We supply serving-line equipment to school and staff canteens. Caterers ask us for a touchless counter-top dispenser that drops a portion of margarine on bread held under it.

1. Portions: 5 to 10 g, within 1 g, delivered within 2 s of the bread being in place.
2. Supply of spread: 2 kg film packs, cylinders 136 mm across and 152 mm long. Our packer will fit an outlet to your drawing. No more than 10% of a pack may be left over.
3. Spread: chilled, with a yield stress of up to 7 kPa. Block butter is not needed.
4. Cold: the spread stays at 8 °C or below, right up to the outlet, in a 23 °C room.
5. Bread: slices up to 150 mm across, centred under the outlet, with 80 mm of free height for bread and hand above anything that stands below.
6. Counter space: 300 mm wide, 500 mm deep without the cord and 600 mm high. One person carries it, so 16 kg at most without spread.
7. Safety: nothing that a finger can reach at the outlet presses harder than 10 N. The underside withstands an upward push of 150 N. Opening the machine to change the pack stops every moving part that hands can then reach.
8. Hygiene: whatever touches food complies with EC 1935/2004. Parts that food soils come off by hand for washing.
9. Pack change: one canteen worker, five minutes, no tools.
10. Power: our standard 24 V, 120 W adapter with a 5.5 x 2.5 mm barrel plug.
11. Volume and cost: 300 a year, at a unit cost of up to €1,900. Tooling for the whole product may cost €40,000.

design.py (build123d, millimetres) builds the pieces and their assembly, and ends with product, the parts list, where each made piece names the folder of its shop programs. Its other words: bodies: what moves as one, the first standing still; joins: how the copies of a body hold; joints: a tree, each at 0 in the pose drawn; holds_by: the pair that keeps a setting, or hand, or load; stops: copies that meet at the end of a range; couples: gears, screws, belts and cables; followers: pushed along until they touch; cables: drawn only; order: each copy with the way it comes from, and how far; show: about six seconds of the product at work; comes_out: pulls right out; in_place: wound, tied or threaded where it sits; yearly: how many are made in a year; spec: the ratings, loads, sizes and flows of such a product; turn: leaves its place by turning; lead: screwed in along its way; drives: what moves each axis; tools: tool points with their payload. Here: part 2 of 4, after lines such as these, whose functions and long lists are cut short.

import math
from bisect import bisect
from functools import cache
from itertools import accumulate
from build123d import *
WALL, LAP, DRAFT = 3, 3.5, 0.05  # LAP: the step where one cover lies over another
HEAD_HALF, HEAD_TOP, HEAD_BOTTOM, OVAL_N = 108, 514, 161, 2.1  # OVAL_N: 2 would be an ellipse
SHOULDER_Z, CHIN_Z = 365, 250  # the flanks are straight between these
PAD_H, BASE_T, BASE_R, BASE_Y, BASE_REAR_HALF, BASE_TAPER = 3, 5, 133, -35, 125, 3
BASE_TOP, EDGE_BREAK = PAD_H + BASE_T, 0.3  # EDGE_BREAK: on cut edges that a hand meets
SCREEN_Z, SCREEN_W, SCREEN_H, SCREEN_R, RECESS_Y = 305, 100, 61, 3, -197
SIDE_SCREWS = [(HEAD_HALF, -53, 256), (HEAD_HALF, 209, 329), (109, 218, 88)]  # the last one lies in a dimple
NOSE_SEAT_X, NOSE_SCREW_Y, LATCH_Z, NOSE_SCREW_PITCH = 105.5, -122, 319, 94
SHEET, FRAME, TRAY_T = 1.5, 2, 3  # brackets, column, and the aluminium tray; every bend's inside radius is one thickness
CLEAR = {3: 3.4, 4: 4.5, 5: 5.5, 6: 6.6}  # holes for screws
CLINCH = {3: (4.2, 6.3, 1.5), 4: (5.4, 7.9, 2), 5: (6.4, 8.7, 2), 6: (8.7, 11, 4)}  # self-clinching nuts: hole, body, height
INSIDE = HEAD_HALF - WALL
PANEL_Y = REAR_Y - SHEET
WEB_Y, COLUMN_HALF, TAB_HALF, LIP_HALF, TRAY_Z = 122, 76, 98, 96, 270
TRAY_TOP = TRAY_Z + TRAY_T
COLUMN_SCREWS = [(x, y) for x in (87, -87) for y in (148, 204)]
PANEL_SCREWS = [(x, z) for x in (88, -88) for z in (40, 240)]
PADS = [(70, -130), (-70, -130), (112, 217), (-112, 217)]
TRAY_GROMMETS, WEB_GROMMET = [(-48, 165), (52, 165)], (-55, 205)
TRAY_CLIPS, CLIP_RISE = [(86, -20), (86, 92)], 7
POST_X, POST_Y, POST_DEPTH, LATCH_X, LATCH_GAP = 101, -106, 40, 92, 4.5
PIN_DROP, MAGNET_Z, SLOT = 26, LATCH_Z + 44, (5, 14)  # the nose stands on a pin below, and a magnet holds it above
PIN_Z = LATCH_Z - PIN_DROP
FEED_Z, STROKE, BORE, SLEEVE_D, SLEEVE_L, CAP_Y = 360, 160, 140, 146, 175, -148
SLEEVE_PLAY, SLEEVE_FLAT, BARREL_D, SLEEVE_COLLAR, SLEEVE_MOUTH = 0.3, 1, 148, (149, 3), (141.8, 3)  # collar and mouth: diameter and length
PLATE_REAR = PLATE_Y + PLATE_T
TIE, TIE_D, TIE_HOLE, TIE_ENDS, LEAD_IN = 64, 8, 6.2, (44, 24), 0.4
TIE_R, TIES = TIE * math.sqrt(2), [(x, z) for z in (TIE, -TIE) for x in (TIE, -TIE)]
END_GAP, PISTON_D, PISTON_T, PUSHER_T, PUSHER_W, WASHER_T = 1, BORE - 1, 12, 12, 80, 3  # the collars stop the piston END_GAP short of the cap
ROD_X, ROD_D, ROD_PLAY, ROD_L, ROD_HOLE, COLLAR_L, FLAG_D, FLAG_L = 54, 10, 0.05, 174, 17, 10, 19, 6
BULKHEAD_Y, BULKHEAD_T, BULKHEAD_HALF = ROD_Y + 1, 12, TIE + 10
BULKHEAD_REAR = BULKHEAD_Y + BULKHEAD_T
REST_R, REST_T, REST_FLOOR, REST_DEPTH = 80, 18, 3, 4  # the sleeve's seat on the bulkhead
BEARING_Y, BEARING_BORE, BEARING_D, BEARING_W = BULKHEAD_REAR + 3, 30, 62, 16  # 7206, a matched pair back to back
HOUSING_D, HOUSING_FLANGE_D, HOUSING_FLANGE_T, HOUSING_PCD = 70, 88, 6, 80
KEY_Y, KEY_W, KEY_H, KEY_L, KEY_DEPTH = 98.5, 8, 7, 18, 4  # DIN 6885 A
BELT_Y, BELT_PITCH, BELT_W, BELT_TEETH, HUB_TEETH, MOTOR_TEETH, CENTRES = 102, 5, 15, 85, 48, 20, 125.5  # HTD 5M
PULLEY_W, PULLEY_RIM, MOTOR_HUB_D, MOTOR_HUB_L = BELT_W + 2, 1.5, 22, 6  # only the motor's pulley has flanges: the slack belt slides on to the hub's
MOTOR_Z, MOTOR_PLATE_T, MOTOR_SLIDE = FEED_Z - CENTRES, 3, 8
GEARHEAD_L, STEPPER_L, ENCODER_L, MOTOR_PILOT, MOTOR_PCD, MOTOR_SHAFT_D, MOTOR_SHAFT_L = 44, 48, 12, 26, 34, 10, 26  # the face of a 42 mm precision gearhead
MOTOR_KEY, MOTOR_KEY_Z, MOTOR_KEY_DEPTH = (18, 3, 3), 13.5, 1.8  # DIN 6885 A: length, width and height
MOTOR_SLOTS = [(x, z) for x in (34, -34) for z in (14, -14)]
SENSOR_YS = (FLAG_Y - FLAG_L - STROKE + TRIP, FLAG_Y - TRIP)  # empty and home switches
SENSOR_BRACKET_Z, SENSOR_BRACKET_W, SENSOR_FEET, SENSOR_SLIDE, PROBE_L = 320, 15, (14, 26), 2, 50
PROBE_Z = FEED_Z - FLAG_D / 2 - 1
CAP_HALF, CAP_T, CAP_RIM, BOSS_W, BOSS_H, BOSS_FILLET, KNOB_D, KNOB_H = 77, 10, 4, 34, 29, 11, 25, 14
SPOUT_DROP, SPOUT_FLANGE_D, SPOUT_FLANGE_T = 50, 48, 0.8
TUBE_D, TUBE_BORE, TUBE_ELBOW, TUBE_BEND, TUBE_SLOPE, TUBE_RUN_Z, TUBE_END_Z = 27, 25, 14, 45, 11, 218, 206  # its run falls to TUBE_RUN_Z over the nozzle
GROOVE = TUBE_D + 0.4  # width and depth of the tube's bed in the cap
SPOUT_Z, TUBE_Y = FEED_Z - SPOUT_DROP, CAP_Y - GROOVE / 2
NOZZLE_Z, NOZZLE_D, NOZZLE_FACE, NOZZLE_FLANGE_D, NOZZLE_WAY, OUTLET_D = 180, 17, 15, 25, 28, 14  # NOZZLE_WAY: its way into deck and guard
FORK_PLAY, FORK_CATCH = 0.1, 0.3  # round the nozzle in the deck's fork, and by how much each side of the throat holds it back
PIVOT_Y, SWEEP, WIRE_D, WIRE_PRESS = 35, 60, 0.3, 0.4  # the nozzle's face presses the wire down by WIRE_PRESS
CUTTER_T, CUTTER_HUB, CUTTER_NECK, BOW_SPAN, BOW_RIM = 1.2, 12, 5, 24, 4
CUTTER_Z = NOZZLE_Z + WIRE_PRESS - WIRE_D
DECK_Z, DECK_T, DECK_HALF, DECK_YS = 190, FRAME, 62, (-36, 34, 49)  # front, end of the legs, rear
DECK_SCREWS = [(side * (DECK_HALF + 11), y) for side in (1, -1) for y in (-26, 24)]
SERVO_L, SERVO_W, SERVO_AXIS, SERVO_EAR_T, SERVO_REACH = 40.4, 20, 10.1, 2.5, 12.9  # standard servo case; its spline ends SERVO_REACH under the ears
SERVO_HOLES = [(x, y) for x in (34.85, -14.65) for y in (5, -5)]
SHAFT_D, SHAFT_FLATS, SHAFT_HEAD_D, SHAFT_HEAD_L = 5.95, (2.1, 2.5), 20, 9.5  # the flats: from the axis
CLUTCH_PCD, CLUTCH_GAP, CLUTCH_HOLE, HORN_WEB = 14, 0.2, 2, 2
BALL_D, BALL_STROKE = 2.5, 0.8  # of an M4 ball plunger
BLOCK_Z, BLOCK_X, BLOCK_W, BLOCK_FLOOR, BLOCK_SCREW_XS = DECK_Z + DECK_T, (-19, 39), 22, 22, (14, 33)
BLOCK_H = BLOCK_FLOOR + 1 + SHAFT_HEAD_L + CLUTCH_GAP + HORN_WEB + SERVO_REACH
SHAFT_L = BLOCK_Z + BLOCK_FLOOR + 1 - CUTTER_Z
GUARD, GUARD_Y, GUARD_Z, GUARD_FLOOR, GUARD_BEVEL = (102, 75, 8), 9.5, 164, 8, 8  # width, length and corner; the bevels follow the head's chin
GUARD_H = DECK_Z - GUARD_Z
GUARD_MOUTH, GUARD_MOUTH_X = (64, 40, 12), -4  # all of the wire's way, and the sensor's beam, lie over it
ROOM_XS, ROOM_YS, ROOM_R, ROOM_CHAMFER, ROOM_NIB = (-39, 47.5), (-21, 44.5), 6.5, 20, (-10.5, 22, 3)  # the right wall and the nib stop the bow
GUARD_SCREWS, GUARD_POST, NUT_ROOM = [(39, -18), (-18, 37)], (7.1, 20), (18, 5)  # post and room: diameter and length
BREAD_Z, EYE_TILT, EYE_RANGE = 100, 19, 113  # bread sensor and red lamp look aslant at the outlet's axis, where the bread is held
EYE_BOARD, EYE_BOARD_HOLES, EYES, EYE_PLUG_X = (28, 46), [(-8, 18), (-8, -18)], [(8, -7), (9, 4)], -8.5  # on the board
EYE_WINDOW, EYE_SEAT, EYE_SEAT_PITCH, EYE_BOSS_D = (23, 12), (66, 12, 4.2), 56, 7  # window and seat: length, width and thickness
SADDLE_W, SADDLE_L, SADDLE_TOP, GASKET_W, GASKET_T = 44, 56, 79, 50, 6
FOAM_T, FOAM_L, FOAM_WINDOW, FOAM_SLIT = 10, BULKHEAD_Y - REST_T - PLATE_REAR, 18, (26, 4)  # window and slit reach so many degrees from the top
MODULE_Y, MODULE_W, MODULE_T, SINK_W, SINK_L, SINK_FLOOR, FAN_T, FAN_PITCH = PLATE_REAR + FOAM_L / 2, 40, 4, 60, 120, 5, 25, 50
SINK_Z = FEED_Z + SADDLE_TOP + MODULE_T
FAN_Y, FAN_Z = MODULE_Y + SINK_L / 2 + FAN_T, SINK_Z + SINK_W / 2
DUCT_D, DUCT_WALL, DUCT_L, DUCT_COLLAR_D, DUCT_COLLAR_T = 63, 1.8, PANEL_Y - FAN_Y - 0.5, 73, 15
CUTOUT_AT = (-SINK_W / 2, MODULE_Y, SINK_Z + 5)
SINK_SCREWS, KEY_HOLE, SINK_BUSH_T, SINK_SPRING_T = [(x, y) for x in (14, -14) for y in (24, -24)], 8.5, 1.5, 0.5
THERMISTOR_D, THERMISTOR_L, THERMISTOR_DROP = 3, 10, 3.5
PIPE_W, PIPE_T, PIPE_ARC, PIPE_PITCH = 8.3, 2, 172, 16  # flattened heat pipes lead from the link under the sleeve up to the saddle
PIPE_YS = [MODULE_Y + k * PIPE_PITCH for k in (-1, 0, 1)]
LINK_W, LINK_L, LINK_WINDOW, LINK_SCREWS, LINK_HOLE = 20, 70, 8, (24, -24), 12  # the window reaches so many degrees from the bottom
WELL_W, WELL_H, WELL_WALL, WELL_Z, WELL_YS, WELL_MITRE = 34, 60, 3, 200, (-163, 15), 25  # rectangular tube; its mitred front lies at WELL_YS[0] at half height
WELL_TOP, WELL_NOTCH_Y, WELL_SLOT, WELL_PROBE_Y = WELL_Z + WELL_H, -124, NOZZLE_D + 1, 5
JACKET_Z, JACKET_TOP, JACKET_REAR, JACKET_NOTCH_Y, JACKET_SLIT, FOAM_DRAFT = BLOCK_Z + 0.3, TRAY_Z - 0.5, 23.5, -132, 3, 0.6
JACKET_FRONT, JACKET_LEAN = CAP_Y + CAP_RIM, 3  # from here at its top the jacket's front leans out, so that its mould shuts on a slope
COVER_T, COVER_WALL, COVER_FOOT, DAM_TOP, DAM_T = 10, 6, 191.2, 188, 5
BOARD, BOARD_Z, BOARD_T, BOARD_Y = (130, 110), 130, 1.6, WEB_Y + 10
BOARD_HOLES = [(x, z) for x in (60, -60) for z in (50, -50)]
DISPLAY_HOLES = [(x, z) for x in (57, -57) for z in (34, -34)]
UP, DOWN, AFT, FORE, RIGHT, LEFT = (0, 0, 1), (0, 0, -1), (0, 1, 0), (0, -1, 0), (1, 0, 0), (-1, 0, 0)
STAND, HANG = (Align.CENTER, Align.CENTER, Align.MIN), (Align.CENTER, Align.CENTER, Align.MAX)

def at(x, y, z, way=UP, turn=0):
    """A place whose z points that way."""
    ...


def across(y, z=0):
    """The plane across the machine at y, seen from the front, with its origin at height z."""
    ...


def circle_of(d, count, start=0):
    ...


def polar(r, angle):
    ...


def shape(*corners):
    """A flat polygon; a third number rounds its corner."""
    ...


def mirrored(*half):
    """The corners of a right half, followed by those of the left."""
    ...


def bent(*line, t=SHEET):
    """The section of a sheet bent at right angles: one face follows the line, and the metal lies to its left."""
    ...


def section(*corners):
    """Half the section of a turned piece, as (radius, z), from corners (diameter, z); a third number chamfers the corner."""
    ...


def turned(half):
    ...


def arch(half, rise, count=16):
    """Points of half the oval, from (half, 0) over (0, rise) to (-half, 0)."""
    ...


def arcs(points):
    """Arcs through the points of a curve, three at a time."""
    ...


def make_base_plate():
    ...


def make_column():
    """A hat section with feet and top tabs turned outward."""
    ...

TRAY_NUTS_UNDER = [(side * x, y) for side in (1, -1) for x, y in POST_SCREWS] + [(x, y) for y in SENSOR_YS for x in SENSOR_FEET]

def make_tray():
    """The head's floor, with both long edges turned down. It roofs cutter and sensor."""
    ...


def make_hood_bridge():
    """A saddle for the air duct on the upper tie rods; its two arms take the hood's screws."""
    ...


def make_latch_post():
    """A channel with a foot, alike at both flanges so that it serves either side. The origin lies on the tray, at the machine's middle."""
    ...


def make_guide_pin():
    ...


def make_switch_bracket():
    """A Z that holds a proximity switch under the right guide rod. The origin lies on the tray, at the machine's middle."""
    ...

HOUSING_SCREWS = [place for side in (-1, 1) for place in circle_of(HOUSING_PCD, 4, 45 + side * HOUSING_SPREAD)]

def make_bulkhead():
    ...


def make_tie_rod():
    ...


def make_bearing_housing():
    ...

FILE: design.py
COLLAR_SPAN = (PLATE_REAR - CAP_Y - SLEEVE_COLLAR[1], PLATE_REAR - CAP_Y)
PIPE_SPANS, BARREL_END = [[y - CAP_Y + side * (PIPE_W / 2 + 0.1) for side in (-1, 1)] for y in PIPE_YS], SLEEVE_L - REST_DEPTH - 0.5
PIPE_FLOOR_D = BARREL_D - 2 * PIPE_T
SLEEVE = section((SLEEVE_MOUTH[0], 0), (SLEEVE_D, 0, 0.5), (SLEEVE_D, COLLAR_SPAN[0]), *[(SLEEVE_COLLAR[0], z) for z in COLLAR_SPAN], (BARREL_D, COLLAR_SPAN[1]),
                 *[corner for a, b in PIPE_SPANS for corner in ((BARREL_D, a), (PIPE_FLOOR_D, a), (PIPE_FLOOR_D, b), (BARREL_D, b))], (BARREL_D, BARREL_END), (SLEEVE_D, BARREL_END), (SLEEVE_D, SLEEVE_L, 0.4),
                 (SLEEVE_MOUTH[0], SLEEVE_L), (BORE, SLEEVE_L - SLEEVE_MOUTH[1]), (BORE, SLEEVE_MOUTH[1]))  # both mouths lead the wiper in


def make_sleeve():
    """The cold chamber: bored, hard-anodised and fixed, with three grooves for heat pipes. The pack's film keeps the food off it."""
    with BuildPart() as sleeve:
        add(turned(SLEEVE))
        with Locations((0, SLEEVE_D / 2, SLEEVE_L)):
            Box(SLEEVE_D, 2 * SLEEVE_FLAT, SLEEVE_L - BARREL_END, align=HANG, mode=Mode.SUBTRACT)
    return sleeve.part


MOTOR_SCREWS = circle_of(MOTOR_PCD, 4, 45)


def make_motor_plate():
    with BuildPart() as plate:
        with BuildSketch():
            RectangleRounded(84, 50, 5)
            Circle(MOTOR_PILOT / 2 + 0.1, mode=Mode.SUBTRACT)
            with Locations(*MOTOR_SLOTS):
                SlotCenterToCenter(MOTOR_SLIDE, CLEAR[4], rotation=90, mode=Mode.SUBTRACT)  # these tension the belt
            with Locations(*MOTOR_SCREWS):
                Circle(4.2 / 2, mode=Mode.SUBTRACT)
        extrude(amount=MOTOR_PLATE_T)
    return plate.part


# ======== Outlet and cutter

BOSS_FOOT = FEED_Z - WELL_TOP - 1  # the boss reaches down to the cold well


def cap_outline():
    with BuildSketch() as outline:
        add(shape(*mirrored((BOSS_W / 2, -BOSS_FOOT), (BOSS_W / 2, -CAP_HALF, BOSS_FILLET), (CAP_HALF, -CAP_HALF, CAP_HALF - TIE), (CAP_HALF, CAP_HALF, CAP_HALF - TIE))))
    return outline.sketch


def boss_outline(width=BOSS_W, foot=BOSS_FOOT):
    """Round about the pack's spout, and straight down from there."""
    with BuildSketch() as outline:
        with Locations((0, -SPOUT_DROP)):
            Circle(width / 2)
            Rectangle(width, foot - SPOUT_DROP, align=(Align.CENTER, Align.MAX))
    return outline.sketch


def make_outlet_cap():
    """The pack bears on z = 0, and no food touches it. It slides along the tie rods' ends, its open groove goes over the pack's tube, its rim finds the sleeve, and four knobs clamp it there."""
    with BuildPart() as cap:
        with BuildSketch(Plane.XY.offset(-CAP_RIM)):
            add(cap_outline())
        extrude(amount=CAP_RIM + CAP_T)
        with BuildSketch():
            add(boss_outline())
        extrude(amount=BOSS_H)
        Cylinder((SLEEVE_D + SLEEVE_PLAY) / 2, CAP_RIM, align=HANG, mode=Mode.SUBTRACT)
        with BuildSketch(Plane.XY.offset(-CAP_RIM)):
            add(boss_outline(GROOVE))
        extrude(amount=CAP_RIM + GROOVE, mode=Mode.SUBTRACT)
        with Locations(*[at(x, y, -CAP_RIM, DOWN) for x, y in TIES]):
            CounterSinkHole(7 / 2, 9.5 / 2, counter_sink_angle=90)
    return cap.part


def apron(width, foot, height, ahead):
    """A room round the cap's boss and the cold well's front: it ends so far ahead of the well's mitre."""
    mitre = Plane((0, WELL_Z + WELL_H / 2 - FEED_Z, CAP_Y - WELL_YS[0]), x_dir=RIGHT).rotated((WELL_MITRE, 0, 0))
    with BuildPart() as room:
        with BuildSketch(Plane.XY.offset(-CAP_RIM)):
            add(boss_outline(width, FEED_Z - foot))
        extrude(amount=CAP_RIM + height, taper=FOAM_DRAFT)
        split(bisect_by=mitre.offset(ahead), keep=Keep.BOTTOM)
    return room.part


TONGUE_TOP, TONGUE_T, TONGUE_ROOT = WELL_Z - 0.2, 8, 1
TONGUE_L = TONGUE_ROOT - NOZZLE_FLANGE_D / 2 - 1 - CAP_Y
COVER_JOINT = Plane((0, JACKET_TOP - FEED_Z, CAP_Y - JACKET_FRONT), z_dir=(0, *polar(1, 90 - JACKET_LEAN)))  # the apron lies against the jacket's front


def cover_body():
    with BuildPart() as body:
        with BuildSketch(Plane.XY.offset(-CAP_RIM)):
            RectangleRounded(2 * (CAP_HALF + COVER_WALL), 2 * (CAP_HALF + COVER_WALL), CAP_HALF - TIE + COVER_WALL)
        extrude(amount=CAP_RIM + CAP_T + COVER_T, taper=1)
        fillet(body.edges().group_by(Axis.Z)[-1], 3)
        add(apron(BOSS_W + 2 * COVER_T, COVER_FOOT, BOSS_H + 5, COVER_T))
        split(bisect_by=COVER_JOINT)
    return body.part


def make_cap_cover():
    """Closed-cell foam. It is pushed over the cap, whose edges and knobs it grips, and pulls off by hand. Its apron shuts the cold well's front, and its tongue the floor."""
    with BuildPart() as cover:
        add(cover_body())
        with BuildSketch(Plane.XY.offset(-CAP_RIM)):
            add(cap_outline())
        extrude(amount=CAP_RIM + CAP_T, taper=1, mode=Mode.SUBTRACT)
        add(apron(BOSS_W + 0.8, TONGUE_TOP, BOSS_H, 0.2), mode=Mode.SUBTRACT)
        with Locations(*[(x, y, CAP_T) for x, y in TIES]):
            Cone(KNOB_D / 2 - 0.3, KNOB_D / 2 - 0.5, COVER_T, align=STAND, mode=Mode.SUBTRACT)
        with BuildSketch(Plane((0, (COVER_FOOT + TONGUE_TOP) / 2 - FEED_Z, TONGUE_ROOT), x_dir=RIGHT, z_dir=DOWN)):
            Rectangle(WELL_W, TONGUE_T)
        extrude(amount=TONGUE_L, taper=FOAM_DRAFT)
    return cover.part


EYE_MIDDLE = [sum(c) / 2 for c in zip(*EYES)]
EYE_PLACE = at(0, 0, BREAD_Z) * Rotation(0, -EYE_TILT, 0) * at(-EYE_MIDDLE[0], EYE_MIDDLE[1], EYE_RANGE + BOARD_T, DOWN)  # of the board, with its parts down
EYE_HOLES = [EYE_PLACE * at(x, y, 0, DOWN) for x, y in EYE_BOARD_HOLES]
EYE_SEAT_AT = (round(EYE_HOLES[0].position.X + 2), EYE_MIDDLE[1])
EYE_SEAT_SCREWS = [(EYE_SEAT_AT[0], EYE_SEAT_AT[1] + side * EYE_SEAT_PITCH / 2) for side in (1, -1)]
EYE_WINDOW_X = round((BREAD_Z - DECK_Z) * math.tan(math.radians(EYE_TILT)))


def make_sensor_seat():
    """Two leaning bosses aim the sensor board."""
    with BuildPart() as seat:
        with BuildSketch(Plane((*EYE_SEAT_AT, BLOCK_Z))):
            SlotOverall(*EYE_SEAT[:2], rotation=90)
        extrude(amount=EYE_SEAT[2])
        with Locations(*[hole * at(0, 0, -BOARD_T) for hole in EYE_HOLES]):
            Cylinder(EYE_BOSS_D / 2, 8, align=HANG)
            Hole(2.3 / 2, 12)
        with Locations(*[(x, y, BLOCK_Z + EYE_SEAT[2]) for x, y in EYE_SEAT_SCREWS]):
            Hole(CLEAR[4] / 2)
    return seat.part


def make_cutter_deck():
    """A hat section that hangs from the tray. It carries the cutter, and the nozzle snaps into its fork from the front, with a flange on either side of the sheet."""
    front, legs, rear = DECK_YS
    throat = NOZZLE_D / 2 - FORK_CATCH
    with BuildPart() as deck:
        with BuildSketch(across(legs)):
            add(bent(*mirrored((-DECK_SCREWS[0][0] - 8, TRAY_Z - DECK_T), (-DECK_HALF - DECK_T, TRAY_Z - DECK_T), (-DECK_HALF - DECK_T, DECK_Z)), t=DECK_T))
        extrude(amount=legs - front)
        with BuildSketch(Plane.XY.offset(DECK_Z)):
            add(shape(*mirrored((GUARD[0] / 2 + 3, 0), (GUARD[0] / 2 + 3, rear, 6))))
        extrude(amount=DECK_T)
        with BuildSketch(Plane.XY.offset(DECK_Z)):
            Circle(NOZZLE_D / 2 + FORK_PLAY)
            add(shape(*mirrored((throat, 0), (throat, -4), (NOZZLE_WAY / 2, front))))
            with Locations((EYE_WINDOW_X, 0)):
                SlotOverall(*EYE_WINDOW, rotation=90)
            for d, places in ((10, [(0, PIVOT_Y)]), (GUARD_POST[0], GUARD_SCREWS), (CLINCH[3][0], EYE_SEAT_SCREWS), (CLEAR[4], [(x, PIVOT_Y) for x in BLOCK_SCREW_XS])):
                with Locations(*places):
                    Circle(d / 2)
        extrude(amount=DECK_T, mode=Mode.SUBTRACT)
        with Locations(*[(x, y, TRAY_Z) for x, y in DECK_SCREWS]):
            Hole(CLEAR[4] / 2, DECK_T)
    return deck.part


BUSH_D, SEAL_D, SEAL_DEPTH, SERVO_GAP = 8, 16, 7.3, (-SERVO_AXIS - 0.4, SERVO_L - SERVO_AXIS + 0.4)


def make_cutter_block():
    """Seal and bushes below, the servo on the two posts above. The shaft's axis is z."""
    with BuildPart() as block:
        with Locations((sum(BLOCK_X) / 2, 0)):
            Box(BLOCK_X[1] - BLOCK_X[0], BLOCK_W, BLOCK_H, align=STAND)
        with Locations((sum(SERVO_GAP) / 2, 0, BLOCK_FLOOR)):
            Box(SERVO_GAP[1] - SERVO_GAP[0], BLOCK_W, BLOCK_H, align=STAND, mode=Mode.SUBTRACT)
        Hole(BUSH_D / 2)
        Cylinder(SEAL_D / 2, SEAL_DEPTH + 1, align=STAND, mode=Mode.SUBTRACT)
        Cone(SEAL_D / 2 + LEAD_IN, SEAL_D / 2, LEAD_IN, align=STAND, mode=Mode.SUBTRACT)
        with Locations(*[(x, y, BLOCK_H) for x, y in SERVO_HOLES]):
            Hole(3 / 2, 10)
        with Locations(*[at(x, 0, 0, DOWN) for x in BLOCK_SCREW_XS]):
            Hole(4 / 2, 12)
    return block.part


SHAFT_TOP = SHAFT_L + SHAFT_HEAD_L
SHAFT_TAIL, CUTTER_SEAT, SHAFT_RELIEF, HEAD_RECESS = 12, CUTTER_T - 0.1, (3, 1.2), (6.5, 2.5)
CUTTER_SHAFT = section((0, -SHAFT_TAIL), (4, -SHAFT_TAIL, 0.5), *[(d, -CUTTER_SEAT - SHAFT_RELIEF[1]) for d in (4, SHAFT_RELIEF[0])], (SHAFT_RELIEF[0], -CUTTER_SEAT), (SHAFT_D, -CUTTER_SEAT, 0.3), (SHAFT_D, SHAFT_L),
                       (SHAFT_HEAD_D, SHAFT_L, 0.3), (SHAFT_HEAD_D, SHAFT_TOP, 0.3), (HEAD_RECESS[0], SHAFT_TOP), (HEAD_RECESS[0], SHAFT_TOP - HEAD_RECESS[1]), (0, SHAFT_TOP - HEAD_RECESS[1]))
CLUTCH_BALLS = circle_of(CLUTCH_PCD, 2)


def cutter_key(play=0):
    """Three flats, one of them shallower: the bow goes on pointing one way only, and with its wire on top."""
    with BuildSketch() as key:
        Circle(SHAFT_D / 2 + play)
        with Locations((-SHAFT_FLATS[0] - play, -SHAFT_FLATS[0] - play)):
            Rectangle(2 * SHAFT_D, sum(SHAFT_FLATS) + 2 * play, align=Align.MIN, mode=Mode.INTERSECT)
    return key.sketch


def make_cutter_shaft():
    """The bow sits on the flats below z = 0. Two ball plungers in the head sit in holes of the servo's horn: this clutch slips at 0.05 N m, and drops in again as the servo returns."""
    with BuildPart() as shaft:
        add(turned(CUTTER_SHAFT))
        with BuildSketch():
            Circle(SHAFT_D)
            add(cutter_key(), mode=Mode.SUBTRACT)
        extrude(amount=-CUTTER_SEAT, mode=Mode.SUBTRACT)
        with Locations(*[(x, y, SHAFT_TOP) for x, y in CLUTCH_BALLS]):
            Hole(4 / 2, SHAFT_HEAD_L)
    return shaft.part


def make_cutter_bow():
    """A springy C that keeps its wire taut. Only the wire meets the strand, which ends up inside the C. Its top lies on z = 0."""
    with BuildPart() as bow:
        with BuildSketch():
            way = Edge.make_circle(PIVOT_Y, start_angle=0, end_angle=SWEEP / 2)
            SlotArc(way, BOW_SPAN + 2 * BOW_RIM)
            SlotArc(way, BOW_SPAN, mode=Mode.SUBTRACT)
            split(bisect_by=Plane((0, -CUTTER_NECK / 2, 0), z_dir=AFT))
            Rectangle(PIVOT_Y - (BOW_SPAN + BOW_RIM) / 2, CUTTER_NECK, align=(Align.MIN, Align.CENTER))
            Circle(CUTTER_HUB / 2)
            add(cutter_key(0.1), mode=Mode.SUBTRACT)
        extrude(amount=-CUTTER_T)
    return bow.part


GUARD_SILL, GUARD_POST_Z = NOZZLE_Z - 2 - GUARD_Z, BLOCK_Z - GUARD_POST[1] - GUARD_Z - 0.5


def guard_room():
    (left, right), (front, rear), (nib_x, nib_y, _) = ROOM_XS, ROOM_YS, ROOM_NIB
    corners = [(nib_x, rear), (right, rear), (right, front + ROOM_CHAMFER), (right - ROOM_CHAMFER, front), (left, front), (left, nib_y)]
    return shape(*[(*corner, ROOM_R) for corner in corners], ROOM_NIB)


def make_guard():
    """A box round the cutter, whose walls stand against the deck. Two posts locate it, and it comes off for washing by two thumb screws."""
    with BuildPart() as guard:
        with BuildSketch(Plane((0, GUARD_Y, 0))):
            RectangleRounded(*GUARD)
        extrude(amount=GUARD_H)
        with BuildSketch(across(GUARD_Y)):
            add(shape(*mirrored((GUARD[0] / 2 - GUARD_BEVEL, 0), (GUARD[0] / 2 - GUARD_BEVEL + GUARD_H, GUARD_H))))
        extrude(amount=GUARD[1], both=True, mode=Mode.INTERSECT)
        with BuildSketch(Plane.XY.offset(GUARD_FLOOR)):
            add(guard_room())
        extrude(amount=GUARD_H, mode=Mode.SUBTRACT)
        with Locations((0, PIVOT_Y, GUARD_FLOOR)):
            Hole(NUT_ROOM[0] / 2, NUT_ROOM[1])
        with Locations((0, -GUARD[1] / 2, GUARD_SILL)):
            Box(NOZZLE_WAY, GUARD[1], GUARD_H, align=STAND, mode=Mode.SUBTRACT)
        with BuildSketch(Plane((GUARD_MOUTH_X, 0, 0))):
            RectangleRounded(*GUARD_MOUTH)
        extrude(amount=GUARD_FLOOR, mode=Mode.SUBTRACT)
        with Locations(*[(x, y, GUARD_H) for x, y in GUARD_SCREWS]):
            CounterBoreHole(CLEAR[4] / 2, GUARD_POST[0] / 2 + 0.2, GUARD_H - GUARD_POST_Z)
    return guard.part


# ======== Cooler

FOAM_R = BARREL_D / 2
LINK_H = FEED_Z - FOAM_R - WELL_TOP  # at its middle


def make_cold_saddle():
    """Bonded to the sleeve with conductive epoxy. The module lies on its top, z = 0, which is milled flat within 0.02."""
    with BuildPart() as saddle:
        Box(SADDLE_W, SADDLE_L, 10, align=HANG)
        with BuildSketch(across(0, -SADDLE_TOP)):
            Circle(FOAM_R)
        extrude(amount=SADDLE_L, both=True, mode=Mode.SUBTRACT)
        with Locations(*SINK_SCREWS):
            Hole(3 / 2)
        with Locations(at(SADDLE_W / 2, 0, -THERMISTOR_DROP, RIGHT)):
            Hole(THERMISTOR_D / 2 + 0.05, THERMISTOR_L)
    return saddle.part


def make_cold_link():
    """Bonded under the sleeve and the heat pipes' lower ends. The well is screwed to its underside, z = 0, with heat-sink paste."""
    with BuildPart() as link:
        Box(LINK_W, LINK_L, LINK_H + 1, align=STAND)
        with BuildSketch(across(0, LINK_H + FOAM_R)):
            Circle(FOAM_R)
        extrude(amount=LINK_L, both=True, mode=Mode.SUBTRACT)
        with Locations(*[at(0, y, 0, DOWN) for y in LINK_SCREWS]):
            Hole(4 / 2, LINK_HOLE)
    return link.part


def well_slot(width, end):
    """A slot that comes in from the well's front."""
    length = end - WELL_YS[0] + WELL_H
    with BuildSketch() as slot:
        with Locations((0, end - length / 2)):
            SlotOverall(length, width, rotation=90)
    return slot.sketch


WELL_SLOTS = [(WELL_TOP - WELL_WALL, TUBE_D + 1, WELL_NOTCH_Y), (WELL_Z, WELL_SLOT, WELL_SLOT / 2)]  # the tube comes in through the roof, and the nozzle slides along the floor


def make_cold_well():
    """Its walls keep the pack's tube cold up to the nozzle, whose last 20 hold 3 ml. No food touches it."""
    with BuildPart() as well:
        with BuildSketch(across(WELL_YS[1], WELL_Z + WELL_H / 2)):
            Rectangle(WELL_W, WELL_H)
            Rectangle(WELL_W - 2 * WELL_WALL, WELL_H - 2 * WELL_WALL, mode=Mode.SUBTRACT)
        extrude(amount=WELL_YS[1] - WELL_YS[0] + WELL_H / 2)
        split(bisect_by=Plane((0, WELL_YS[0], WELL_Z + WELL_H / 2), z_dir=(0, *polar(1, WELL_MITRE))))
        for z, width, end in WELL_SLOTS:
            with BuildSketch(Plane.XY.offset(z)):
                add(well_slot(width, end))
            extrude(amount=WELL_WALL, mode=Mode.SUBTRACT)
        for d, ys in ((CLEAR[4], [MODULE_Y + y for y in LINK_SCREWS]), (THERMISTOR_D + 0.1, [WELL_PROBE_Y])):
            with Locations(*[(0, y, WELL_TOP) for y in ys]):
                Hole(d / 2, WELL_WALL)
    return well.part


JACKET_SPREAD = (WELL_TOP - JACKET_Z) * math.tan(math.radians(FOAM_DRAFT))


def jacket_body():
    half = WELL_W / 2 + FOAM_T + JACKET_SPREAD
    with BuildPart() as body:
        with BuildSketch(Plane.XY.offset(JACKET_Z)):
            add(shape(*mirrored((half, WELL_YS[0]), (half, JACKET_REAR, 5))))
        extrude(amount=JACKET_TOP - JACKET_Z, taper=FOAM_DRAFT)
        split(bisect_by=Plane((0, JACKET_FRONT, JACKET_TOP), z_dir=(0, *polar(1, -JACKET_LEAN))))
        with BuildSketch(Plane((0, MODULE_Y, JACKET_TOP))):
            RectangleRounded(LINK_W + 2 * FOAM_T, LINK_L + 2 * FOAM_T, 5)
        extrude(amount=FOAM_T, taper=FOAM_DRAFT)
        with BuildSketch(across(MODULE_Y, FEED_Z)):
            Circle(FOAM_R + FOAM_T)
        extrude(amount=LINK_L, both=True, mode=Mode.SUBTRACT)
        with BuildSketch(Plane((0, WELL_PROBE_Y, JACKET_TOP), x_dir=LEFT, z_dir=DOWN)):  # the thermistor's lead lies here
            with Locations((-JACKET_SLIT, 0)):
                Rectangle(WELL_W, JACKET_SLIT, align=(Align.MIN, Align.CENTER))
        extrude(amount=JACKET_TOP - WELL_TOP, taper=FOAM_DRAFT, mode=Mode.SUBTRACT)
    return body.part


def make_well_jacket():
    """Closed-cell foam over the well and round the link, up to the sleeve's insulation. It is open below and in front, where the cap's cover shuts it."""
    with BuildPart() as jacket:
        add(jacket_body())
        for half, front, rear, top in ((WELL_W / 2, WELL_YS[0], WELL_YS[1], WELL_TOP), (TUBE_D / 2 + 1, WELL_YS[0], JACKET_NOTCH_Y, JACKET_TOP), (LINK_W / 2, MODULE_Y - LINK_L / 2, MODULE_Y + LINK_L / 2, JACKET_TOP + FOAM_T)):
            with BuildSketch(Plane.XY.offset(top)):
                add(shape(*mirrored((half, front), (half, rear))))
            extrude(amount=JACKET_Z - top, taper=-FOAM_DRAFT, mode=Mode.SUBTRACT)
    return jacket.part


def make_module_gasket():
    """Foam, squeezed to the module's height, that keeps damp air from between the hot and the cold face."""
    with BuildPart() as gasket:
        with BuildSketch():
            RectangleRounded(GASKET_W, SADDLE_L, 2)
            Rectangle(MODULE_W, MODULE_W, mode=Mode.SUBTRACT)
            with Locations(*SINK_SCREWS):
                Circle(CLEAR[4] / 2, mode=Mode.SUBTRACT)
        extrude(amount=GASKET_T)
    return gasket.part


FOAM_CUTS = [(0, FOAM_WINDOW, SADDLE_L), (0, *FOAM_SLIT), (180 - LINK_WINDOW, LINK_WINDOW, LINK_L)]  # start, angle and length


def make_insulation():
    """Half a shell of closed-cell foam, with half of the saddle's and of the link's window, and a slit for a lead."""
    with BuildPart() as foam:
        for k, (start, angle, length) in enumerate([(0, 180, FOAM_L), *FOAM_CUTS]):
            with BuildSketch(Plane.XZ.rotated((0, 0, start))):
                with Locations((FOAM_R + FOAM_T / 2, 0)):
                    Rectangle(FOAM_T, length)
            revolve(axis=Axis.Z, revolution_arc=angle, mode=Mode.SUBTRACT if k else Mode.ADD)
    return foam.part


def make_drip_dam():
    """It makes a basin of the nose's chin, under the cap: what condenses there is tipped out at each change of pack."""
    with BuildPart() as dam:
        with BuildSketch():
            with BuildLine():
                chin = [(x, CHIN_Z - z) for x, z in arch(INSIDE, CHIN_Z - HEAD_BOTTOM - WALL)]
                arcs(chin)
                Line(chin[-1], chin[0])
            make_face()
            split(bisect_by=Plane((0, DAM_TOP, 0), z_dir=FORE))
        extrude(amount=DAM_T)
    return dam.part


def make_air_duct():
    """It leads the fan's warm air out through the rear panel."""
    with BuildPart() as duct:
        with BuildSketch():
            Circle(DUCT_D / 2)
            Circle(DUCT_D / 2 - DUCT_WALL, mode=Mode.SUBTRACT)
        extrude(amount=DUCT_L)
    return duct.part


def make_duct_collar():
    """Glued to the rear panel; it carries the duct's end."""
    with BuildPart() as collar:
        with BuildSketch():
            Circle(DUCT_COLLAR_D / 2)
            Circle(DUCT_D / 2 - 0.5, mode=Mode.SUBTRACT)
        extrude(amount=DUCT_COLLAR_T)
    return collar.part


# ======== Boards


def make_main_board():
    with BuildPart() as board:
        with BuildSketch():
            RectangleRounded(*BOARD, 2)
            with Locations(*BOARD_HOLES):
                Circle(3.2 / 2, mode=Mode.SUBTRACT)
        extrude(amount=BOARD_T)
    return board.part


def make_sensor_board():
    with BuildPart() as board:
        with BuildSketch():
            RectangleRounded(*EYE_BOARD, 2)
            with Locations(*EYE_BOARD_HOLES):
                Circle(3.2 / 2, mode=Mode.SUBTRACT)
        extrude(amount=BOARD_T)
    return board.part




def socket_screw(head, d, length, top):
    """A screw under the given head, with its hexagon socket."""
    with BuildPart() as screw:
        add(turned(section((0, -length), (d, -length, 0.1 * d), *head, (0, top))))
        with BuildSketch(Plane.XY.offset(top)):
            RegularPolygon(0.31 * d, 6, major_radius=False)
        extrude(amount=-0.35 * d, mode=Mode.SUBTRACT)
    return screw.part


@cache
def make_button_screw(d, length):  # ISO 7380
    head = {3: 5.7, 4: 7.6, 5: 9.5, 6: 10.5}[d]
    with BuildPart() as screw:
        with BuildSketch(Plane.XZ):
            with BuildLine():
                Polyline((0.4 * d, 0.55 * d), (0, 0.55 * d), (0, -length), (0.4 * d, -length), (d / 2, 0.1 * d - length), (d / 2, 0), (head / 2, 0), (head / 2, 0.08 * d))
                RadiusArc((head / 2, 0.08 * d), (0.4 * d, 0.55 * d), -1.1 * d)
            make_face()
        revolve(axis=Axis.Z)
        with BuildSketch(Plane.XY.offset(0.55 * d)):
            RegularPolygon(0.31 * d, 6, major_radius=False)
        extrude(amount=-0.35 * d, mode=Mode.SUBTRACT)
    return screw.part


@cache
def make_cap_screw(d, length):  # ISO 4762
    head = {3: 5.5, 4: 7, 5: 8.5}[d]
    return socket_screw([(d, 0), (head, 0), (head, d, 0.1 * d)], d, length, d)


@cache
def make_countersunk_screw(d, length):  # ISO 10642
    return socket_screw([(d, -0.62 * d), (2.24 * d, 0)], d, length, 0)


@cache
def make_tapping_screw(d, length):
    return turned(section((0, -length), (0.6, -length), (d, 0.8 * d - length), (d, 0), (1.9 * d, 0), (1.9 * d, 0.48 * d), (1.24 * d, 0.83 * d), (0, 0.83 * d)))


@cache
def make_set_screw(d, length):  # ISO 4026
    return socket_screw([(d, 0)], d, length, 0)


@cache
def make_clinch_nut(d):
    hole, body, height = CLINCH[d]
    return turned(section((d, -0.9), (hole, -0.9), (hole, 0), (body, 0), (body, height), (d, height)))


@cache
def make_ring(bore, outside, height):  # washers and round standoffs
    return turned(section((bore, 0), (outside, 0), (outside, height), (bore, height)))


@cache
def make_hexagon(d, flats, height, collar=0):  # nuts and hexagon standoffs
    with BuildPart() as nut:
        with BuildSketch():
            RegularPolygon(flats / 2, 6, major_radius=False)
        extrude(amount=height)
        if collar:
            Cylinder(0.47 * flats, height + collar, align=STAND)
        Hole(d / 2)
    return nut.part


def make_knurled_nut():
    return turned(section((4, 0), (8, 0), (8, 5.2), (16, 5.2), (16, 9.2), (4, 9.2)))


def make_knob():
    return turned(section((6, 0), (KNOB_D, 0, 0.5), (KNOB_D, KNOB_H, 1.5), (6, KNOB_H)))


def make_thumb_screw():  # DIN 464
    return turned(section((0, -16), (4, -16, 0.4), (4, 0), (8, 0), (8, 6), (16, 6, 0.4), (16, 9.5, 0.4), (0, 9.5)))

def make_pack_outlet():
    """Spout, tube and nozzle in one, with a flange that is welded into the pack's film; the nozzle's seal is peeled off before use. The pack's film is left out."""
    knee_z = TUBE_RUN_Z - TUBE_Y * math.tan(math.radians(TUBE_SLOPE))
    with BuildLine() as line:
        FilletPolyline((0, CAP_Y + SPOUT_FLANGE_T, SPOUT_Z), (0, TUBE_Y, SPOUT_Z), (0, TUBE_Y, knee_z), (0, 0, TUBE_RUN_Z), (0, 0, TUBE_END_Z), radius=(TUBE_ELBOW, TUBE_BEND, TUBE_ELBOW))
    neck = [(DECK_Z - FORK_PLAY, -1), (BLOCK_Z + FORK_PLAY, 1)]
    flanges = [[(NOZZLE_D, z), (NOZZLE_FLANGE_D - 4, z), (NOZZLE_FLANGE_D, z + way), (NOZZLE_FLANGE_D, z + 2 * way), (NOZZLE_D, z + 2 * way)][::way] for z, way in neck]
    with BuildPart() as outlet:
        with BuildSketch(across(CAP_Y + SPOUT_FLANGE_T, SPOUT_Z)):
            Circle(SPOUT_FLANGE_D / 2)
            with Locations((0, SPOUT_DROP)):
                Circle(PISTON_D / 2, mode=Mode.INTERSECT)
        extrude(amount=SPOUT_FLANGE_T)
        with BuildSketch(across(CAP_Y, SPOUT_Z)):  # its square back fills the cap's groove down to the sleeve's end
            Rectangle(GROOVE - 0.2, SLEEVE_D / 2 - SPOUT_DROP, align=(Align.CENTER, Align.MAX))
        extrude(amount=GROOVE / 2)
        for d, mode in ((TUBE_D, Mode.ADD), (TUBE_BORE, Mode.SUBTRACT)):
            with BuildSketch(across(CAP_Y + SPOUT_FLANGE_T, SPOUT_Z)):
                Circle(d / 2)
            sweep(path=line.wire(), mode=mode)
        cone_z = WELL_Z + WELL_WALL
        add(turned(section((OUTLET_D, NOZZLE_Z), (NOZZLE_FACE, NOZZLE_Z), (NOZZLE_D, NOZZLE_Z + 1), *flanges[0], *flanges[1],
                           (NOZZLE_D, cone_z), (TUBE_D, TUBE_END_Z - 0.5), (TUBE_D, TUBE_END_Z), (TUBE_BORE, TUBE_END_Z), (OUTLET_D, cone_z + 0.6))))
    return outlet.part


def make_cutter_wire():
    """It lies on the bow's top, z = 0, and is welded on while the bow is squeezed 0.3. It is drawn into the nozzle's face that it wipes."""
    with BuildPart() as wire:
        with Locations(at(PIVOT_Y, 0, WIRE_D / 2, RIGHT)):
            Cylinder(WIRE_D / 2, BOW_SPAN + 2 * BOW_RIM - 1)
    return wire.part


@cache
def make_heat_pipe():
    with BuildPart() as pipe:
        with BuildSketch(Plane.XZ):
            with Locations((FOAM_R - PIPE_T / 2, 0)):
                SlotOverall(PIPE_W, PIPE_T, rotation=90)
        revolve(axis=Axis.Z, revolution_arc=PIPE_ARC)
    return pipe.part


def make_cable_clip():
    """Its loop's axis runs along y."""
    with BuildPart() as clip:
        Box(12, 12, 2, align=STAND)
        with BuildSketch(across(2, CLIP_RISE)):
            Circle(5.5)
            Circle(4.5, mode=Mode.SUBTRACT)
        extrude(amount=4)
    return clip.part


def make_pad():
    return turned(section((0, -PAD_H), (16.8, -PAD_H), (20, 0), (0, 0)))


def make_grommet():
    return turned(section((15, 2, 0.4), (25, 2, 0.8), (25, 0), (20, 0), (20, -FRAME), (25, -FRAME), (25, -FRAME - 2, 0.8), (15, -FRAME - 2, 0.4)))


def make_cable_bush():
    """Its barb snaps under the tray; its slits are left out."""
    return turned(section((17, 1.5, 0.4), (23, 1.5, 0.5), (23, 0), (19.9, 0), (19.9, -TRAY_T - 0.1), (20.8, -TRAY_T - 0.1), (19.2, -9), (17, -9)))


@cache
def make_bush(bore, length, flange):
    return turned(section((bore, 1 - length), (bore + 2, 1 - length, 0.5), (bore + 2, 0), (flange, 0), (flange, 1), (bore, 1, 0.3)))


def make_shaft_seal():  # 6 x 16 x 7; the lip is drawn on the shaft that it presses on
    return turned(section((9, 0), (SEAL_D, 0, 0.4), (SEAL_D, 7, 0.4), (13.2, 7), (13.2, 2), (10.2, 2), (10.2, 6.6), (9.2, 6.6), (5.8, 5), (8.9, 2)))


def make_inner_ring():  # with the track that its balls sweep
    with BuildPart() as ring:
        add(turned(section((BEARING_BORE, 0, 0.6), (41, 0), (41, BEARING_W), (BEARING_BORE, BEARING_W, 0.6))))
        with Locations((0, 0, BEARING_W / 2)):
            Torus(23, 4.75)
    return ring.part


def make_outer_ring():
    with BuildPart() as ring:
        add(turned(section((52, 0), (BEARING_D, 0, 0.6), (BEARING_D, BEARING_W, 0.6), (52, BEARING_W))))
        with Locations((0, 0, BEARING_W / 2)):
            Torus(23, 4.78, mode=Mode.SUBTRACT)
    return ring.part


def make_circlip():
    with BuildPart() as clip:
        with BuildSketch():
            Circle(65 / 2)
            with Locations((0, -1.2)):
                Circle(28.2, mode=Mode.SUBTRACT)
            with Locations((0, -30)):
                Rectangle(14, 10, mode=Mode.SUBTRACT)
        extrude(amount=2)
    return clip.part


def make_lock_nut():
    with BuildPart() as nut:
        add(turned(section((BEARING_BORE, 0), (38, 0), (44, 1.5), (44, 7), (39, 7), (39, 10.7, 1), (BEARING_BORE, 10.7))))
        with PolarLocations(22, 4):
            Box(4, 5, 20, mode=Mode.SUBTRACT)
    return nut.part


def make_key(length, width, height):
    with BuildPart() as key:
        with BuildSketch():
            SlotOverall(length, width)
        extrude(amount=height)
    return key.part


def make_spring_pin(d, length):  # ISO 8752
    with BuildPart() as pin:
        add(turned(section((0.6 * d, -length / 2), (d, -length / 2, 0.1 * d), (d, length / 2, 0.1 * d), (0.6 * d, length / 2))))
        with Locations((d / 2, 0)):
            Box(d, 0.5, length, mode=Mode.SUBTRACT)
    return pin.part


@cache
def make_plunger_body():
    with BuildPart() as body:
        add(turned(section((0, -9), (4, -9, 0.3), (4, 0, 0.3), (BALL_D + 0.04, 0), (BALL_D + 0.04, -5.5), (0, -5.5))))
        with Locations((0, 0, -9)):
            Box(4, 0.6, 1.4, mode=Mode.SUBTRACT)
    return body.part


@cache
def make_plunger_ball():
    with BuildPart() as ball:
        Sphere(BALL_D / 2)
    return ball.part


def make_plunger():
    """In one piece, with its ball out."""
    with BuildPart() as plunger:
        Cylinder(2, 9, align=HANG)
        with Locations((0, 0, BALL_STROKE - BALL_D / 2)):
            add(make_plunger_ball())
        with Locations((0, 0, -9)):
            Box(4, 0.6, 1.4, mode=Mode.SUBTRACT)
    return plunger.part


def pitch_r(teeth):
    return teeth * BELT_PITCH / (2 * math.pi)


def pulley(teeth, bore, hub_d, hub_l, rim=0):
    """An HTD 5M pulley with its teeth centred on z = 0 and its hub below; rim is the thickness of its flanges."""
    r = pitch_r(teeth) - 0.57
    with BuildPart() as wheel:
        with BuildSketch():
            Circle(r)
            with PolarLocations(r, teeth):
                add(shape((0.3, 1.63), (-2.16, 1.53, 1.4), (-2.16, -1.53, 1.4), (0.3, -1.63)), mode=Mode.SUBTRACT)
        extrude(amount=PULLEY_W / 2, both=True)
        if rim:
            with Locations(*[(0, 0, side * (PULLEY_W + rim) / 2) for side in (1, -1)]):
                Cylinder(r + 2, rim)
        with Locations((0, 0, -PULLEY_W / 2 - rim)):
            Cylinder(hub_d / 2, hub_l, align=HANG)
        Hole(bore / 2)
    return wheel.part


def make_hub_pulley():
    with BuildPart() as wheel:
        add(pulley(HUB_TEETH, BEARING_BORE + 0.04, 40, BELT_Y - PULLEY_W / 2 - BEARING_Y - 2 * BEARING_W))
        Box(BEARING_BORE / 2 + 3.3, KEY_W + 0.04, 60, align=(Align.MIN, Align.CENTER, Align.CENTER), mode=Mode.SUBTRACT)
    return wheel.part


PULLEY_SCREW_Z = -PULLEY_W / 2 - PULLEY_RIM - MOTOR_HUB_L / 2
MOTOR_KEY_X = MOTOR_SHAFT_D / 2 - MOTOR_KEY_DEPTH
MOTOR_KEY_TOP = MOTOR_KEY_X + MOTOR_KEY[2]


def make_motor_pulley():
    """Its set screw bears on the key."""
    with BuildPart() as wheel:
        add(pulley(MOTOR_TEETH, MOTOR_SHAFT_D + 0.02, MOTOR_HUB_D, MOTOR_HUB_L, PULLEY_RIM))
        Box(MOTOR_KEY_TOP + 0.2, MOTOR_KEY[1] + 0.02, 60, align=(Align.MIN, Align.CENTER, Align.CENTER), mode=Mode.SUBTRACT)
        with Locations(at(MOTOR_HUB_D / 2, 0, PULLEY_SCREW_Z, RIGHT)):
            Hole(4 / 2, MOTOR_HUB_D / 2)
    return wheel.part


def make_belt():
    """The hub's pulley turns about the origin, the motor's at x = CENTRES."""
    big, small = pitch_r(HUB_TEETH), pitch_r(MOTOR_TEETH)
    slant = math.degrees(math.asin((big - small) / CENTRES))
    with BuildLine() as pitch_line:
        first, second = CenterArc((0, 0), big, 90 - slant, 180 + 2 * slant), CenterArc((CENTRES, 0), small, slant - 90, 180 - 2 * slant)
        Line(first @ 1, second @ 0)
        Line(second @ 1, first @ 0)
    loop, tooth = pitch_line.wire(), [(-1.8, 0.57), (-1.4, 1.5), (-0.6, 2.5), (0.6, 2.5), (1.4, 1.5), (1.8, 0.57)]
    places = [((k + u / BELT_PITCH) / BELT_TEETH % 1, h) for k in range(BELT_TEETH) for u, h in tooth]
    inside = Wire.make_polygon([loop @ t + Vector(UP).cross(loop % t) * h for t, h in places])
    with BuildPart() as belt:
        with BuildSketch():
            add(Face(loop.offset_2d(1.17), [inside]))
        extrude(amount=BELT_W / 2, both=True)
    return belt.part


def make_feed_motor():
    """Gearhead, stepper and encoder, behind the mounting face at z = 0."""
    with BuildPart() as motor:
        Cylinder(MOTOR_PILOT / 2, 2, align=STAND)
        Cylinder(21, GEARHEAD_L, align=HANG)
        with BuildSketch(Plane.XY.offset(-GEARHEAD_L)) as stator:
            Rectangle(42.3, 42.3)
            chamfer(stator.vertices(), 4)
        extrude(amount=-STEPPER_L)
        with Locations((0, 0, -GEARHEAD_L - STEPPER_L)):
            Cylinder(19, ENCODER_L, align=HANG)
        with Locations((0, 0, 2)):
            Hole(MOTOR_SHAFT_D / 2 + 0.03, 22)
        with Locations(*MOTOR_SCREWS):
            Hole(4 / 2, 9)
    return motor.part


def make_motor_shaft():
    with BuildPart() as shaft:
        with Locations((0, 0, -20)):
            Cylinder(MOTOR_SHAFT_D / 2, 20 + MOTOR_SHAFT_L, align=STAND)
        chamfer(shaft.edges().sort_by(Axis.Z)[-1], 0.5)
        with BuildSketch(Plane((MOTOR_KEY_X, 0, MOTOR_KEY_Z), x_dir=UP, z_dir=RIGHT)):
            SlotOverall(MOTOR_KEY[0] + 0.2, MOTOR_KEY[1])
        extrude(amount=MOTOR_KEY[2], mode=Mode.SUBTRACT)
    return shaft.part


def make_servo():
    """Output down: its ears rest on z = 0."""
    with BuildPart() as case:
        with BuildSketch(Plane.XY.offset(-7.5)):
            with Locations((SERVO_L / 2 - SERVO_AXIS, 0)):
                RectangleRounded(SERVO_L, SERVO_W, 1)
        extrude(amount=36.7)
        with BuildSketch():
            with Locations((SERVO_L / 2 - SERVO_AXIS, 0)):
                RectangleRounded(54.5, SERVO_W, 1.6)
            with Locations(*SERVO_HOLES):
                Circle(1.7, mode=Mode.SUBTRACT)  # with their eyelets
        extrude(amount=SERVO_EAR_T)
        with Locations((0, 0, -7.5)):
            Cylinder(6.5, 1.6, align=HANG)
            Cylinder(3, 10, mode=Mode.SUBTRACT)
    return case.part


SPLINE_L = 3.4


def spline(play=0):  # 25 teeth, 5.9 across
    return shape(*[polar((2.7 if k % 2 else 2.95) + play, k * 360 / 50) for k in range(50)])


def make_servo_output():
    """The spline's end lies on z = 0."""
    with BuildPart() as output:
        with BuildSketch():
            add(spline())
        extrude(amount=SPLINE_L + 0.4)
        with Locations((0, 0, SPLINE_L + 0.4)):
            Cylinder(2.95, SERVO_REACH - SPLINE_L - 2.9, align=STAND)
        Cylinder(3 / 2, 6, align=STAND, mode=Mode.SUBTRACT)
    return output.part


def make_servo_horn():
    with BuildPart() as horn:
        add(turned(section((3.2, 0), (SHAFT_HEAD_D, 0), (SHAFT_HEAD_D, 2.5), (9, 2.5), (9, HORN_WEB + SPLINE_L), (3.2, HORN_WEB + SPLINE_L))))
        with BuildSketch(Plane.XY.offset(HORN_WEB)):
            add(spline(0.01))
        extrude(amount=SPLINE_L, mode=Mode.SUBTRACT)
        with Locations(*circle_of(CLUTCH_PCD, 4)):
            Hole(CLUTCH_HOLE / 2)
    return horn.part


def make_proximity_switch():
    """Its sensing face lies on z = 0."""
    return turned(section((0, -PROBE_L), (8, -PROBE_L, 0.4), (8, 0, 0.4), (0, 0)))


def make_pot_magnet():
    return turned(section((0, -7), (3, -7, 0.3), (3, 0), (10, 0), (10, LATCH_GAP, 0.3), (0, LATCH_GAP)))


@cache
def make_insert(pins=0):
    """A block that snaps into a latch slot by the barbs on its ends; it fills half of the gap between post and bracket."""
    with BuildPart() as block:
        Box(SLOT[0] + 3, SLOT[1] + 4, LATCH_GAP / 2 - 0.5, align=STAND)
        Box(*SLOT, 6, align=HANG)
        with BuildSketch(Plane.YZ):
            add(shape(*mirrored((SLOT[1] / 2 + 0.4, -SHEET - 0.1), (SLOT[1] / 2, -5))))
        extrude(amount=1.5, both=True)
        if pins:
            with GridLocations(0, 2.54, 1, 4):
                Cylinder(0.75, LATCH_GAP / 2 + pins, align=STAND)
    return block.part


def make_cooling_module():
    with BuildPart() as module:
        Box(MODULE_W, MODULE_W, MODULE_T, align=STAND)
    return module.part


FAN_SCREWS = [(x * FAN_PITCH / 2, y * FAN_PITCH / 2) for x in (1, -1) for y in (1, -1)]
CUTOUT_TAP = (CUTOUT_AT[0], CUTOUT_AT[2] - FAN_Z, 0)


def make_heat_sink():
    """A square tunnel along z with upright fins; two channels are wider, for the screws."""
    half = SINK_W / 2
    with BuildPart() as sink:
        with BuildSketch():
            RectangleRounded(SINK_W, SINK_W, 1)
            for x, width in ((2.3, 3.4), (6.8, 3.4), (14, 8.6), (21, 3), (26, 4.6)):
                low, high = (SINK_FLOOR - half, half - 2) if x < 18 else (10 - half, half - 10)
                with Locations((x, (low + high) / 2), (-x, (low + high) / 2)):
                    RectangleRounded(width, high - low, 0.3, mode=Mode.SUBTRACT)
        extrude(amount=SINK_L / 2, both=True)
        with Locations(*[at(x, y, -SINK_L / 2, DOWN) for x, y in FAN_SCREWS]):
            Hole(4 / 2, 13)
        with Locations(*[at(x, half, z, AFT) for x, z in SINK_SCREWS]):
            CounterBoreHole(5 / 2, KEY_HOLE / 2, 3)
        with Locations(at(*CUTOUT_TAP, LEFT)):
            Hole(3 / 2, 7.5)
    return sink.part


@cache
def make_sink_bush():
    return turned(section((3.1, -4), (4.8, -4), (4.8, 0), (8, 0), (8, SINK_BUSH_T), (3.1, SINK_BUSH_T)))


def make_thermistor():
    return turned(section((0, -THERMISTOR_L), (THERMISTOR_D, -THERMISTOR_L, 0.5), (THERMISTOR_D, 0), (0, 0)))


def make_cutout():
    """A TO-220 case; its hole is the origin, and its leads point along x."""
    with BuildPart() as case:
        with BuildSketch():
            with Locations((4.7, 0)):
                Rectangle(15, 10)
            Circle(1.8, mode=Mode.SUBTRACT)
        extrude(amount=1.3)
        with Locations((7.9, 0)):
            Box(8.6, 10, 4.5, align=STAND)
        with Locations((14, 2.5, 2.6), (14, -2.5, 2.6)):
            Box(8, 0.8, 0.5)
    return case.part


def make_fan_frame():
    """Air leaves at z = 0."""
    with BuildPart() as frame:
        with BuildSketch(Plane.XY, Plane.XY.offset(FAN_T - 4)):
            RectangleRounded(SINK_W, SINK_W, 4)
        extrude(amount=4)
        Cylinder(SINK_W / 2 - 0.2, FAN_T, align=STAND)
        with Locations(*FAN_SCREWS):
            Cylinder(4.5, FAN_T, align=STAND)
        Hole(57 / 2)
        Cylinder(15.5, 3, align=STAND)
        with PolarLocations(22, 3, -90):
            Box(14.5, 3.8, 3, align=STAND)
        with Locations(*FAN_SCREWS):
            Hole(4.3 / 2)
    return frame.part


def make_fan_rotor():
    with BuildPart() as rotor:
        Cylinder(15.5, FAN_T - 4, align=STAND)
        for k in range(7):
            with Locations(Rotation(0, 0, k * 360 / 7) * Location((20, 0, FAN_T / 2 - 2), (50, 0, 0))):
                Box(13, 19, 1)
    return rotor.part


def make_display_panel():
    with BuildPart() as panel:
        Box(105, 67, 4, align=HANG)
    return panel.part


def make_display_board():
    with BuildPart() as board:
        with BuildSketch():
            RectangleRounded(120, 74, 2)
            with Locations(*DISPLAY_HOLES):
                Circle(3.2 / 2, mode=Mode.SUBTRACT)
        extrude(amount=BOARD_T)
        with Locations((53, -14, BOARD_T)):
            Box(8, 12, 3.4, align=STAND)  # socket
        with Locations((0, 0, BOARD_T), (-25, 10, BOARD_T)):
            Box(14, 14, 1.4, align=STAND)
    return board.part


def make_power_socket():
    with BuildPart() as socket:
        add(turned(section((0, -14), (12, -14), (12, 0), (13.8, 0), (13.8, 2, 0.5), (5.5, 2), (5.5, -8), (0, -8))))
        with Locations((0, 3.5, -14), (0, -3.5, -14)):
            Box(2.2, 0.4, 4.5, align=HANG)
    return socket.part


def make_power_plug():
    return turned(section((0, -9.5), (5.5, -9.5, 0.3), (5.5, 0), (10.5, 0, 0.5), (10.5, 18), (7, 22), (6.5, 32), (0, 32)))


def make_rocker_switch(lugs=(3.5, -3.5)):
    with BuildPart() as switch:
        Box(19, 12.7, 11, align=HANG)
        Box(21, 15, 2, align=STAND)
        with BuildSketch(Plane.XZ):
            add(shape((-8.3, 2), (8.3, 2), (8.3, 5), (0, 3), (-8.3, 3)))
        extrude(amount=5, both=True)
        with Locations(*[(x, 0, -11) for x in lugs]):
            Box(0.8, 4.8, 6, align=HANG)
    return switch.part


def make_jog_switch():
    with BuildPart() as switch:
        add(make_rocker_switch((7, 0, -7)))
        with BuildSketch(Plane.XZ):
            add(shape(*mirrored((10.1, -SHEET - 0.1), (9.5, -7))))
        extrude(amount=2, both=True)
    return switch.part


SIDES = (1, -1)
BEZEL_Y = RECESS_Y + WALL
DISPLAY_Y = BEZEL_Y + 8
PARKED = SWEEP / 2 - 90  # the wire's direction before a cut

if __name__ == "__main__":
    on_axis = lambda y, way=AFT, turn=0: at(0, y, FEED_Z, way, turn)
    cutter = at(0, PIVOT_Y, CUTTER_Z, UP, PARKED)
    horn = cutter * at(0, 0, SHAFT_TOP + CLUTCH_GAP)
    servo = at(0, PIVOT_Y, BLOCK_Z + BLOCK_H)
    halves = ((AFT, -90), (FORE, 90))  # of the sleeve, from its top down the right and the left
    sink_screws = [at(x, MODULE_Y + y, SINK_Z + SINK_FLOOR) for x, y in SINK_SCREWS]
    tabs = [at(s * (x - WALL - SHEET), y, z, (-s, 0, 0)) for s in SIDES for x, y, z in SIDE_SCREWS[1:]]
    assembly = Compound(children=[
        Location() * make_base_plate(),  # Base plate-1
        *[at(x, y, PAD_H) * make_pad() for x, y in PADS],  # Pad
        Location() * make_column(),  # Column-1
        *[at(x, y, BASE_TOP + FRAME) * make_clinch_nut(6) for x, y in COLUMN_SCREWS],  # Column foot nut
        *[at(x, y, TRAY_Z - FRAME, DOWN) * make_clinch_nut(6) for x, y in COLUMN_SCREWS],  # Column top nut
        *[at(x, PANEL_Y - FRAME, z, FORE) * make_clinch_nut(4) for x, z in PANEL_SCREWS],  # Column lip nut
        *[at(x, WEB_Y + FRAME, MOTOR_Z + z, AFT) * make_clinch_nut(4) for x, z in MOTOR_SLOTS],  # Column web nut
        *[at(x, WEB_Y, BOARD_Z + z, AFT) * make_ring(3, 4.2, 10) for x, z in BOARD_HOLES],  # Board standoff
        at(WEB_GROMMET[0], WEB_Y, WEB_GROMMET[1], FORE) * make_grommet(),  # Grommet-1
        *[at(x, y, PAD_H, DOWN) * make_countersunk_screw(6, 12) for x, y in COLUMN_SCREWS],  # Column screw
        Location() * make_tray(),  # Tray-1
        *[at(x, y, TRAY_TOP) * make_cable_bush() for x, y in TRAY_GROMMETS],  # Cable bush
        *[at(x, y, TRAY_Z, DOWN) * make_clinch_nut(4) for x, y in TRAY_NUTS_UNDER],  # Tray nut
        *[at(x, y, TRAY_TOP) * make_clinch_nut(4) for x, y in DECK_SCREWS],  # Deck nut
        *[at(s * (INSIDE - TRAY_T), *SIDE_SCREWS[0][1:], (-s, 0, 0)) * make_clinch_nut(5) for s in SIDES],  # Tray edge nut
        *[at(x, y, TRAY_TOP) * make_button_screw(6, 10) for x, y in COLUMN_SCREWS],  # Tray screw
        *[at(s * x, y, TRAY_TOP) * make_cable_clip() for s in SIDES for x, y in TRAY_CLIPS],  # Cable clip
        *[at(0, POST_Y + POST_DEPTH / 2, TRAY_TOP, UP, turn) * make_latch_post() for turn in (0, 180)],  # Latch post
        *[at(0, y, TRAY_TOP) * make_switch_bracket() for y in SENSOR_YS],  # Switch bracket
        *[at(x, y, TRAY_TOP + SHEET) * make_button_screw(4, 8) for x, y in TRAY_NUTS_UNDER],  # Bracket screw
        *[at(s * LATCH_X, POST_Y, PIN_Z, FORE) * make_guide_pin() for s in SIDES],  # Guide pin
        *[at(s * LATCH_X, POST_Y + SHEET, PIN_Z, AFT) * make_button_screw(3, 6) for s in SIDES],  # Pin screw
        *[at(s * LATCH_X, POST_Y, MAGNET_Z, FORE) * make_pot_magnet() for s in SIDES],  # Pot magnet
        *[at(s * LATCH_X, POST_Y + SHEET, MAGNET_Z, AFT) * make_hexagon(3, 5.5, 2.4) for s in SIDES],  # Magnet nut
        at(LATCH_X, POST_Y, LATCH_Z, FORE) * make_insert(0.3),  # Spring contacts-1
        at(-LATCH_X, POST_Y, LATCH_Z, FORE) * make_insert(),  # Cover switch-1
        *[at(ROD_X, y, PROBE_Z) * make_proximity_switch() for y in SENSOR_YS],  # Travel switch
        *[at(ROD_X, y, z) * make_hexagon(8, 13, 4) for y in SENSOR_YS for z in (SENSOR_BRACKET_Z - 4, SENSOR_BRACKET_Z + SHEET)],  # Switch nut
        # feed frame
        on_axis(BULKHEAD_REAR, FORE) * make_bulkhead(),  # Bulkhead-1
        *[at(s * BULKHEAD_HALF, BULKHEAD_Y + BULKHEAD_T / 2, FEED_Z, (s, 0, 0)) * make_cable_clip() for s in SIDES],  # Cable clip
        *[at(s * ROD_X, y, FEED_Z, way) * make_bush(ROD_D, 7, 18) for y, way in ((BULKHEAD_Y, FORE), (BULKHEAD_REAR, AFT)) for s in SIDES],  # Rod bush
        on_axis(BULKHEAD_REAR) * make_bearing_housing(),  # Bearing housing-1
        *[at(x, BULKHEAD_REAR + HOUSING_FLANGE_T, FEED_Z + z, AFT) * make_cap_screw(4, 16) for x, z in HOUSING_SCREWS],  # Housing screw
        *[on_axis(BEARING_Y + k * BEARING_W) * make_outer_ring() for k in (0, 1)],  # Bearing outer ring
        on_axis(BEARING_Y - 2) * make_circlip(),  # Circlip-1
        *[at(x, PLATE_REAR, FEED_Z + z, AFT) * make_tie_rod() for x, z in TIES],  # Tie rod
        Location() * make_hood_bridge(),  # Hood bridge-1
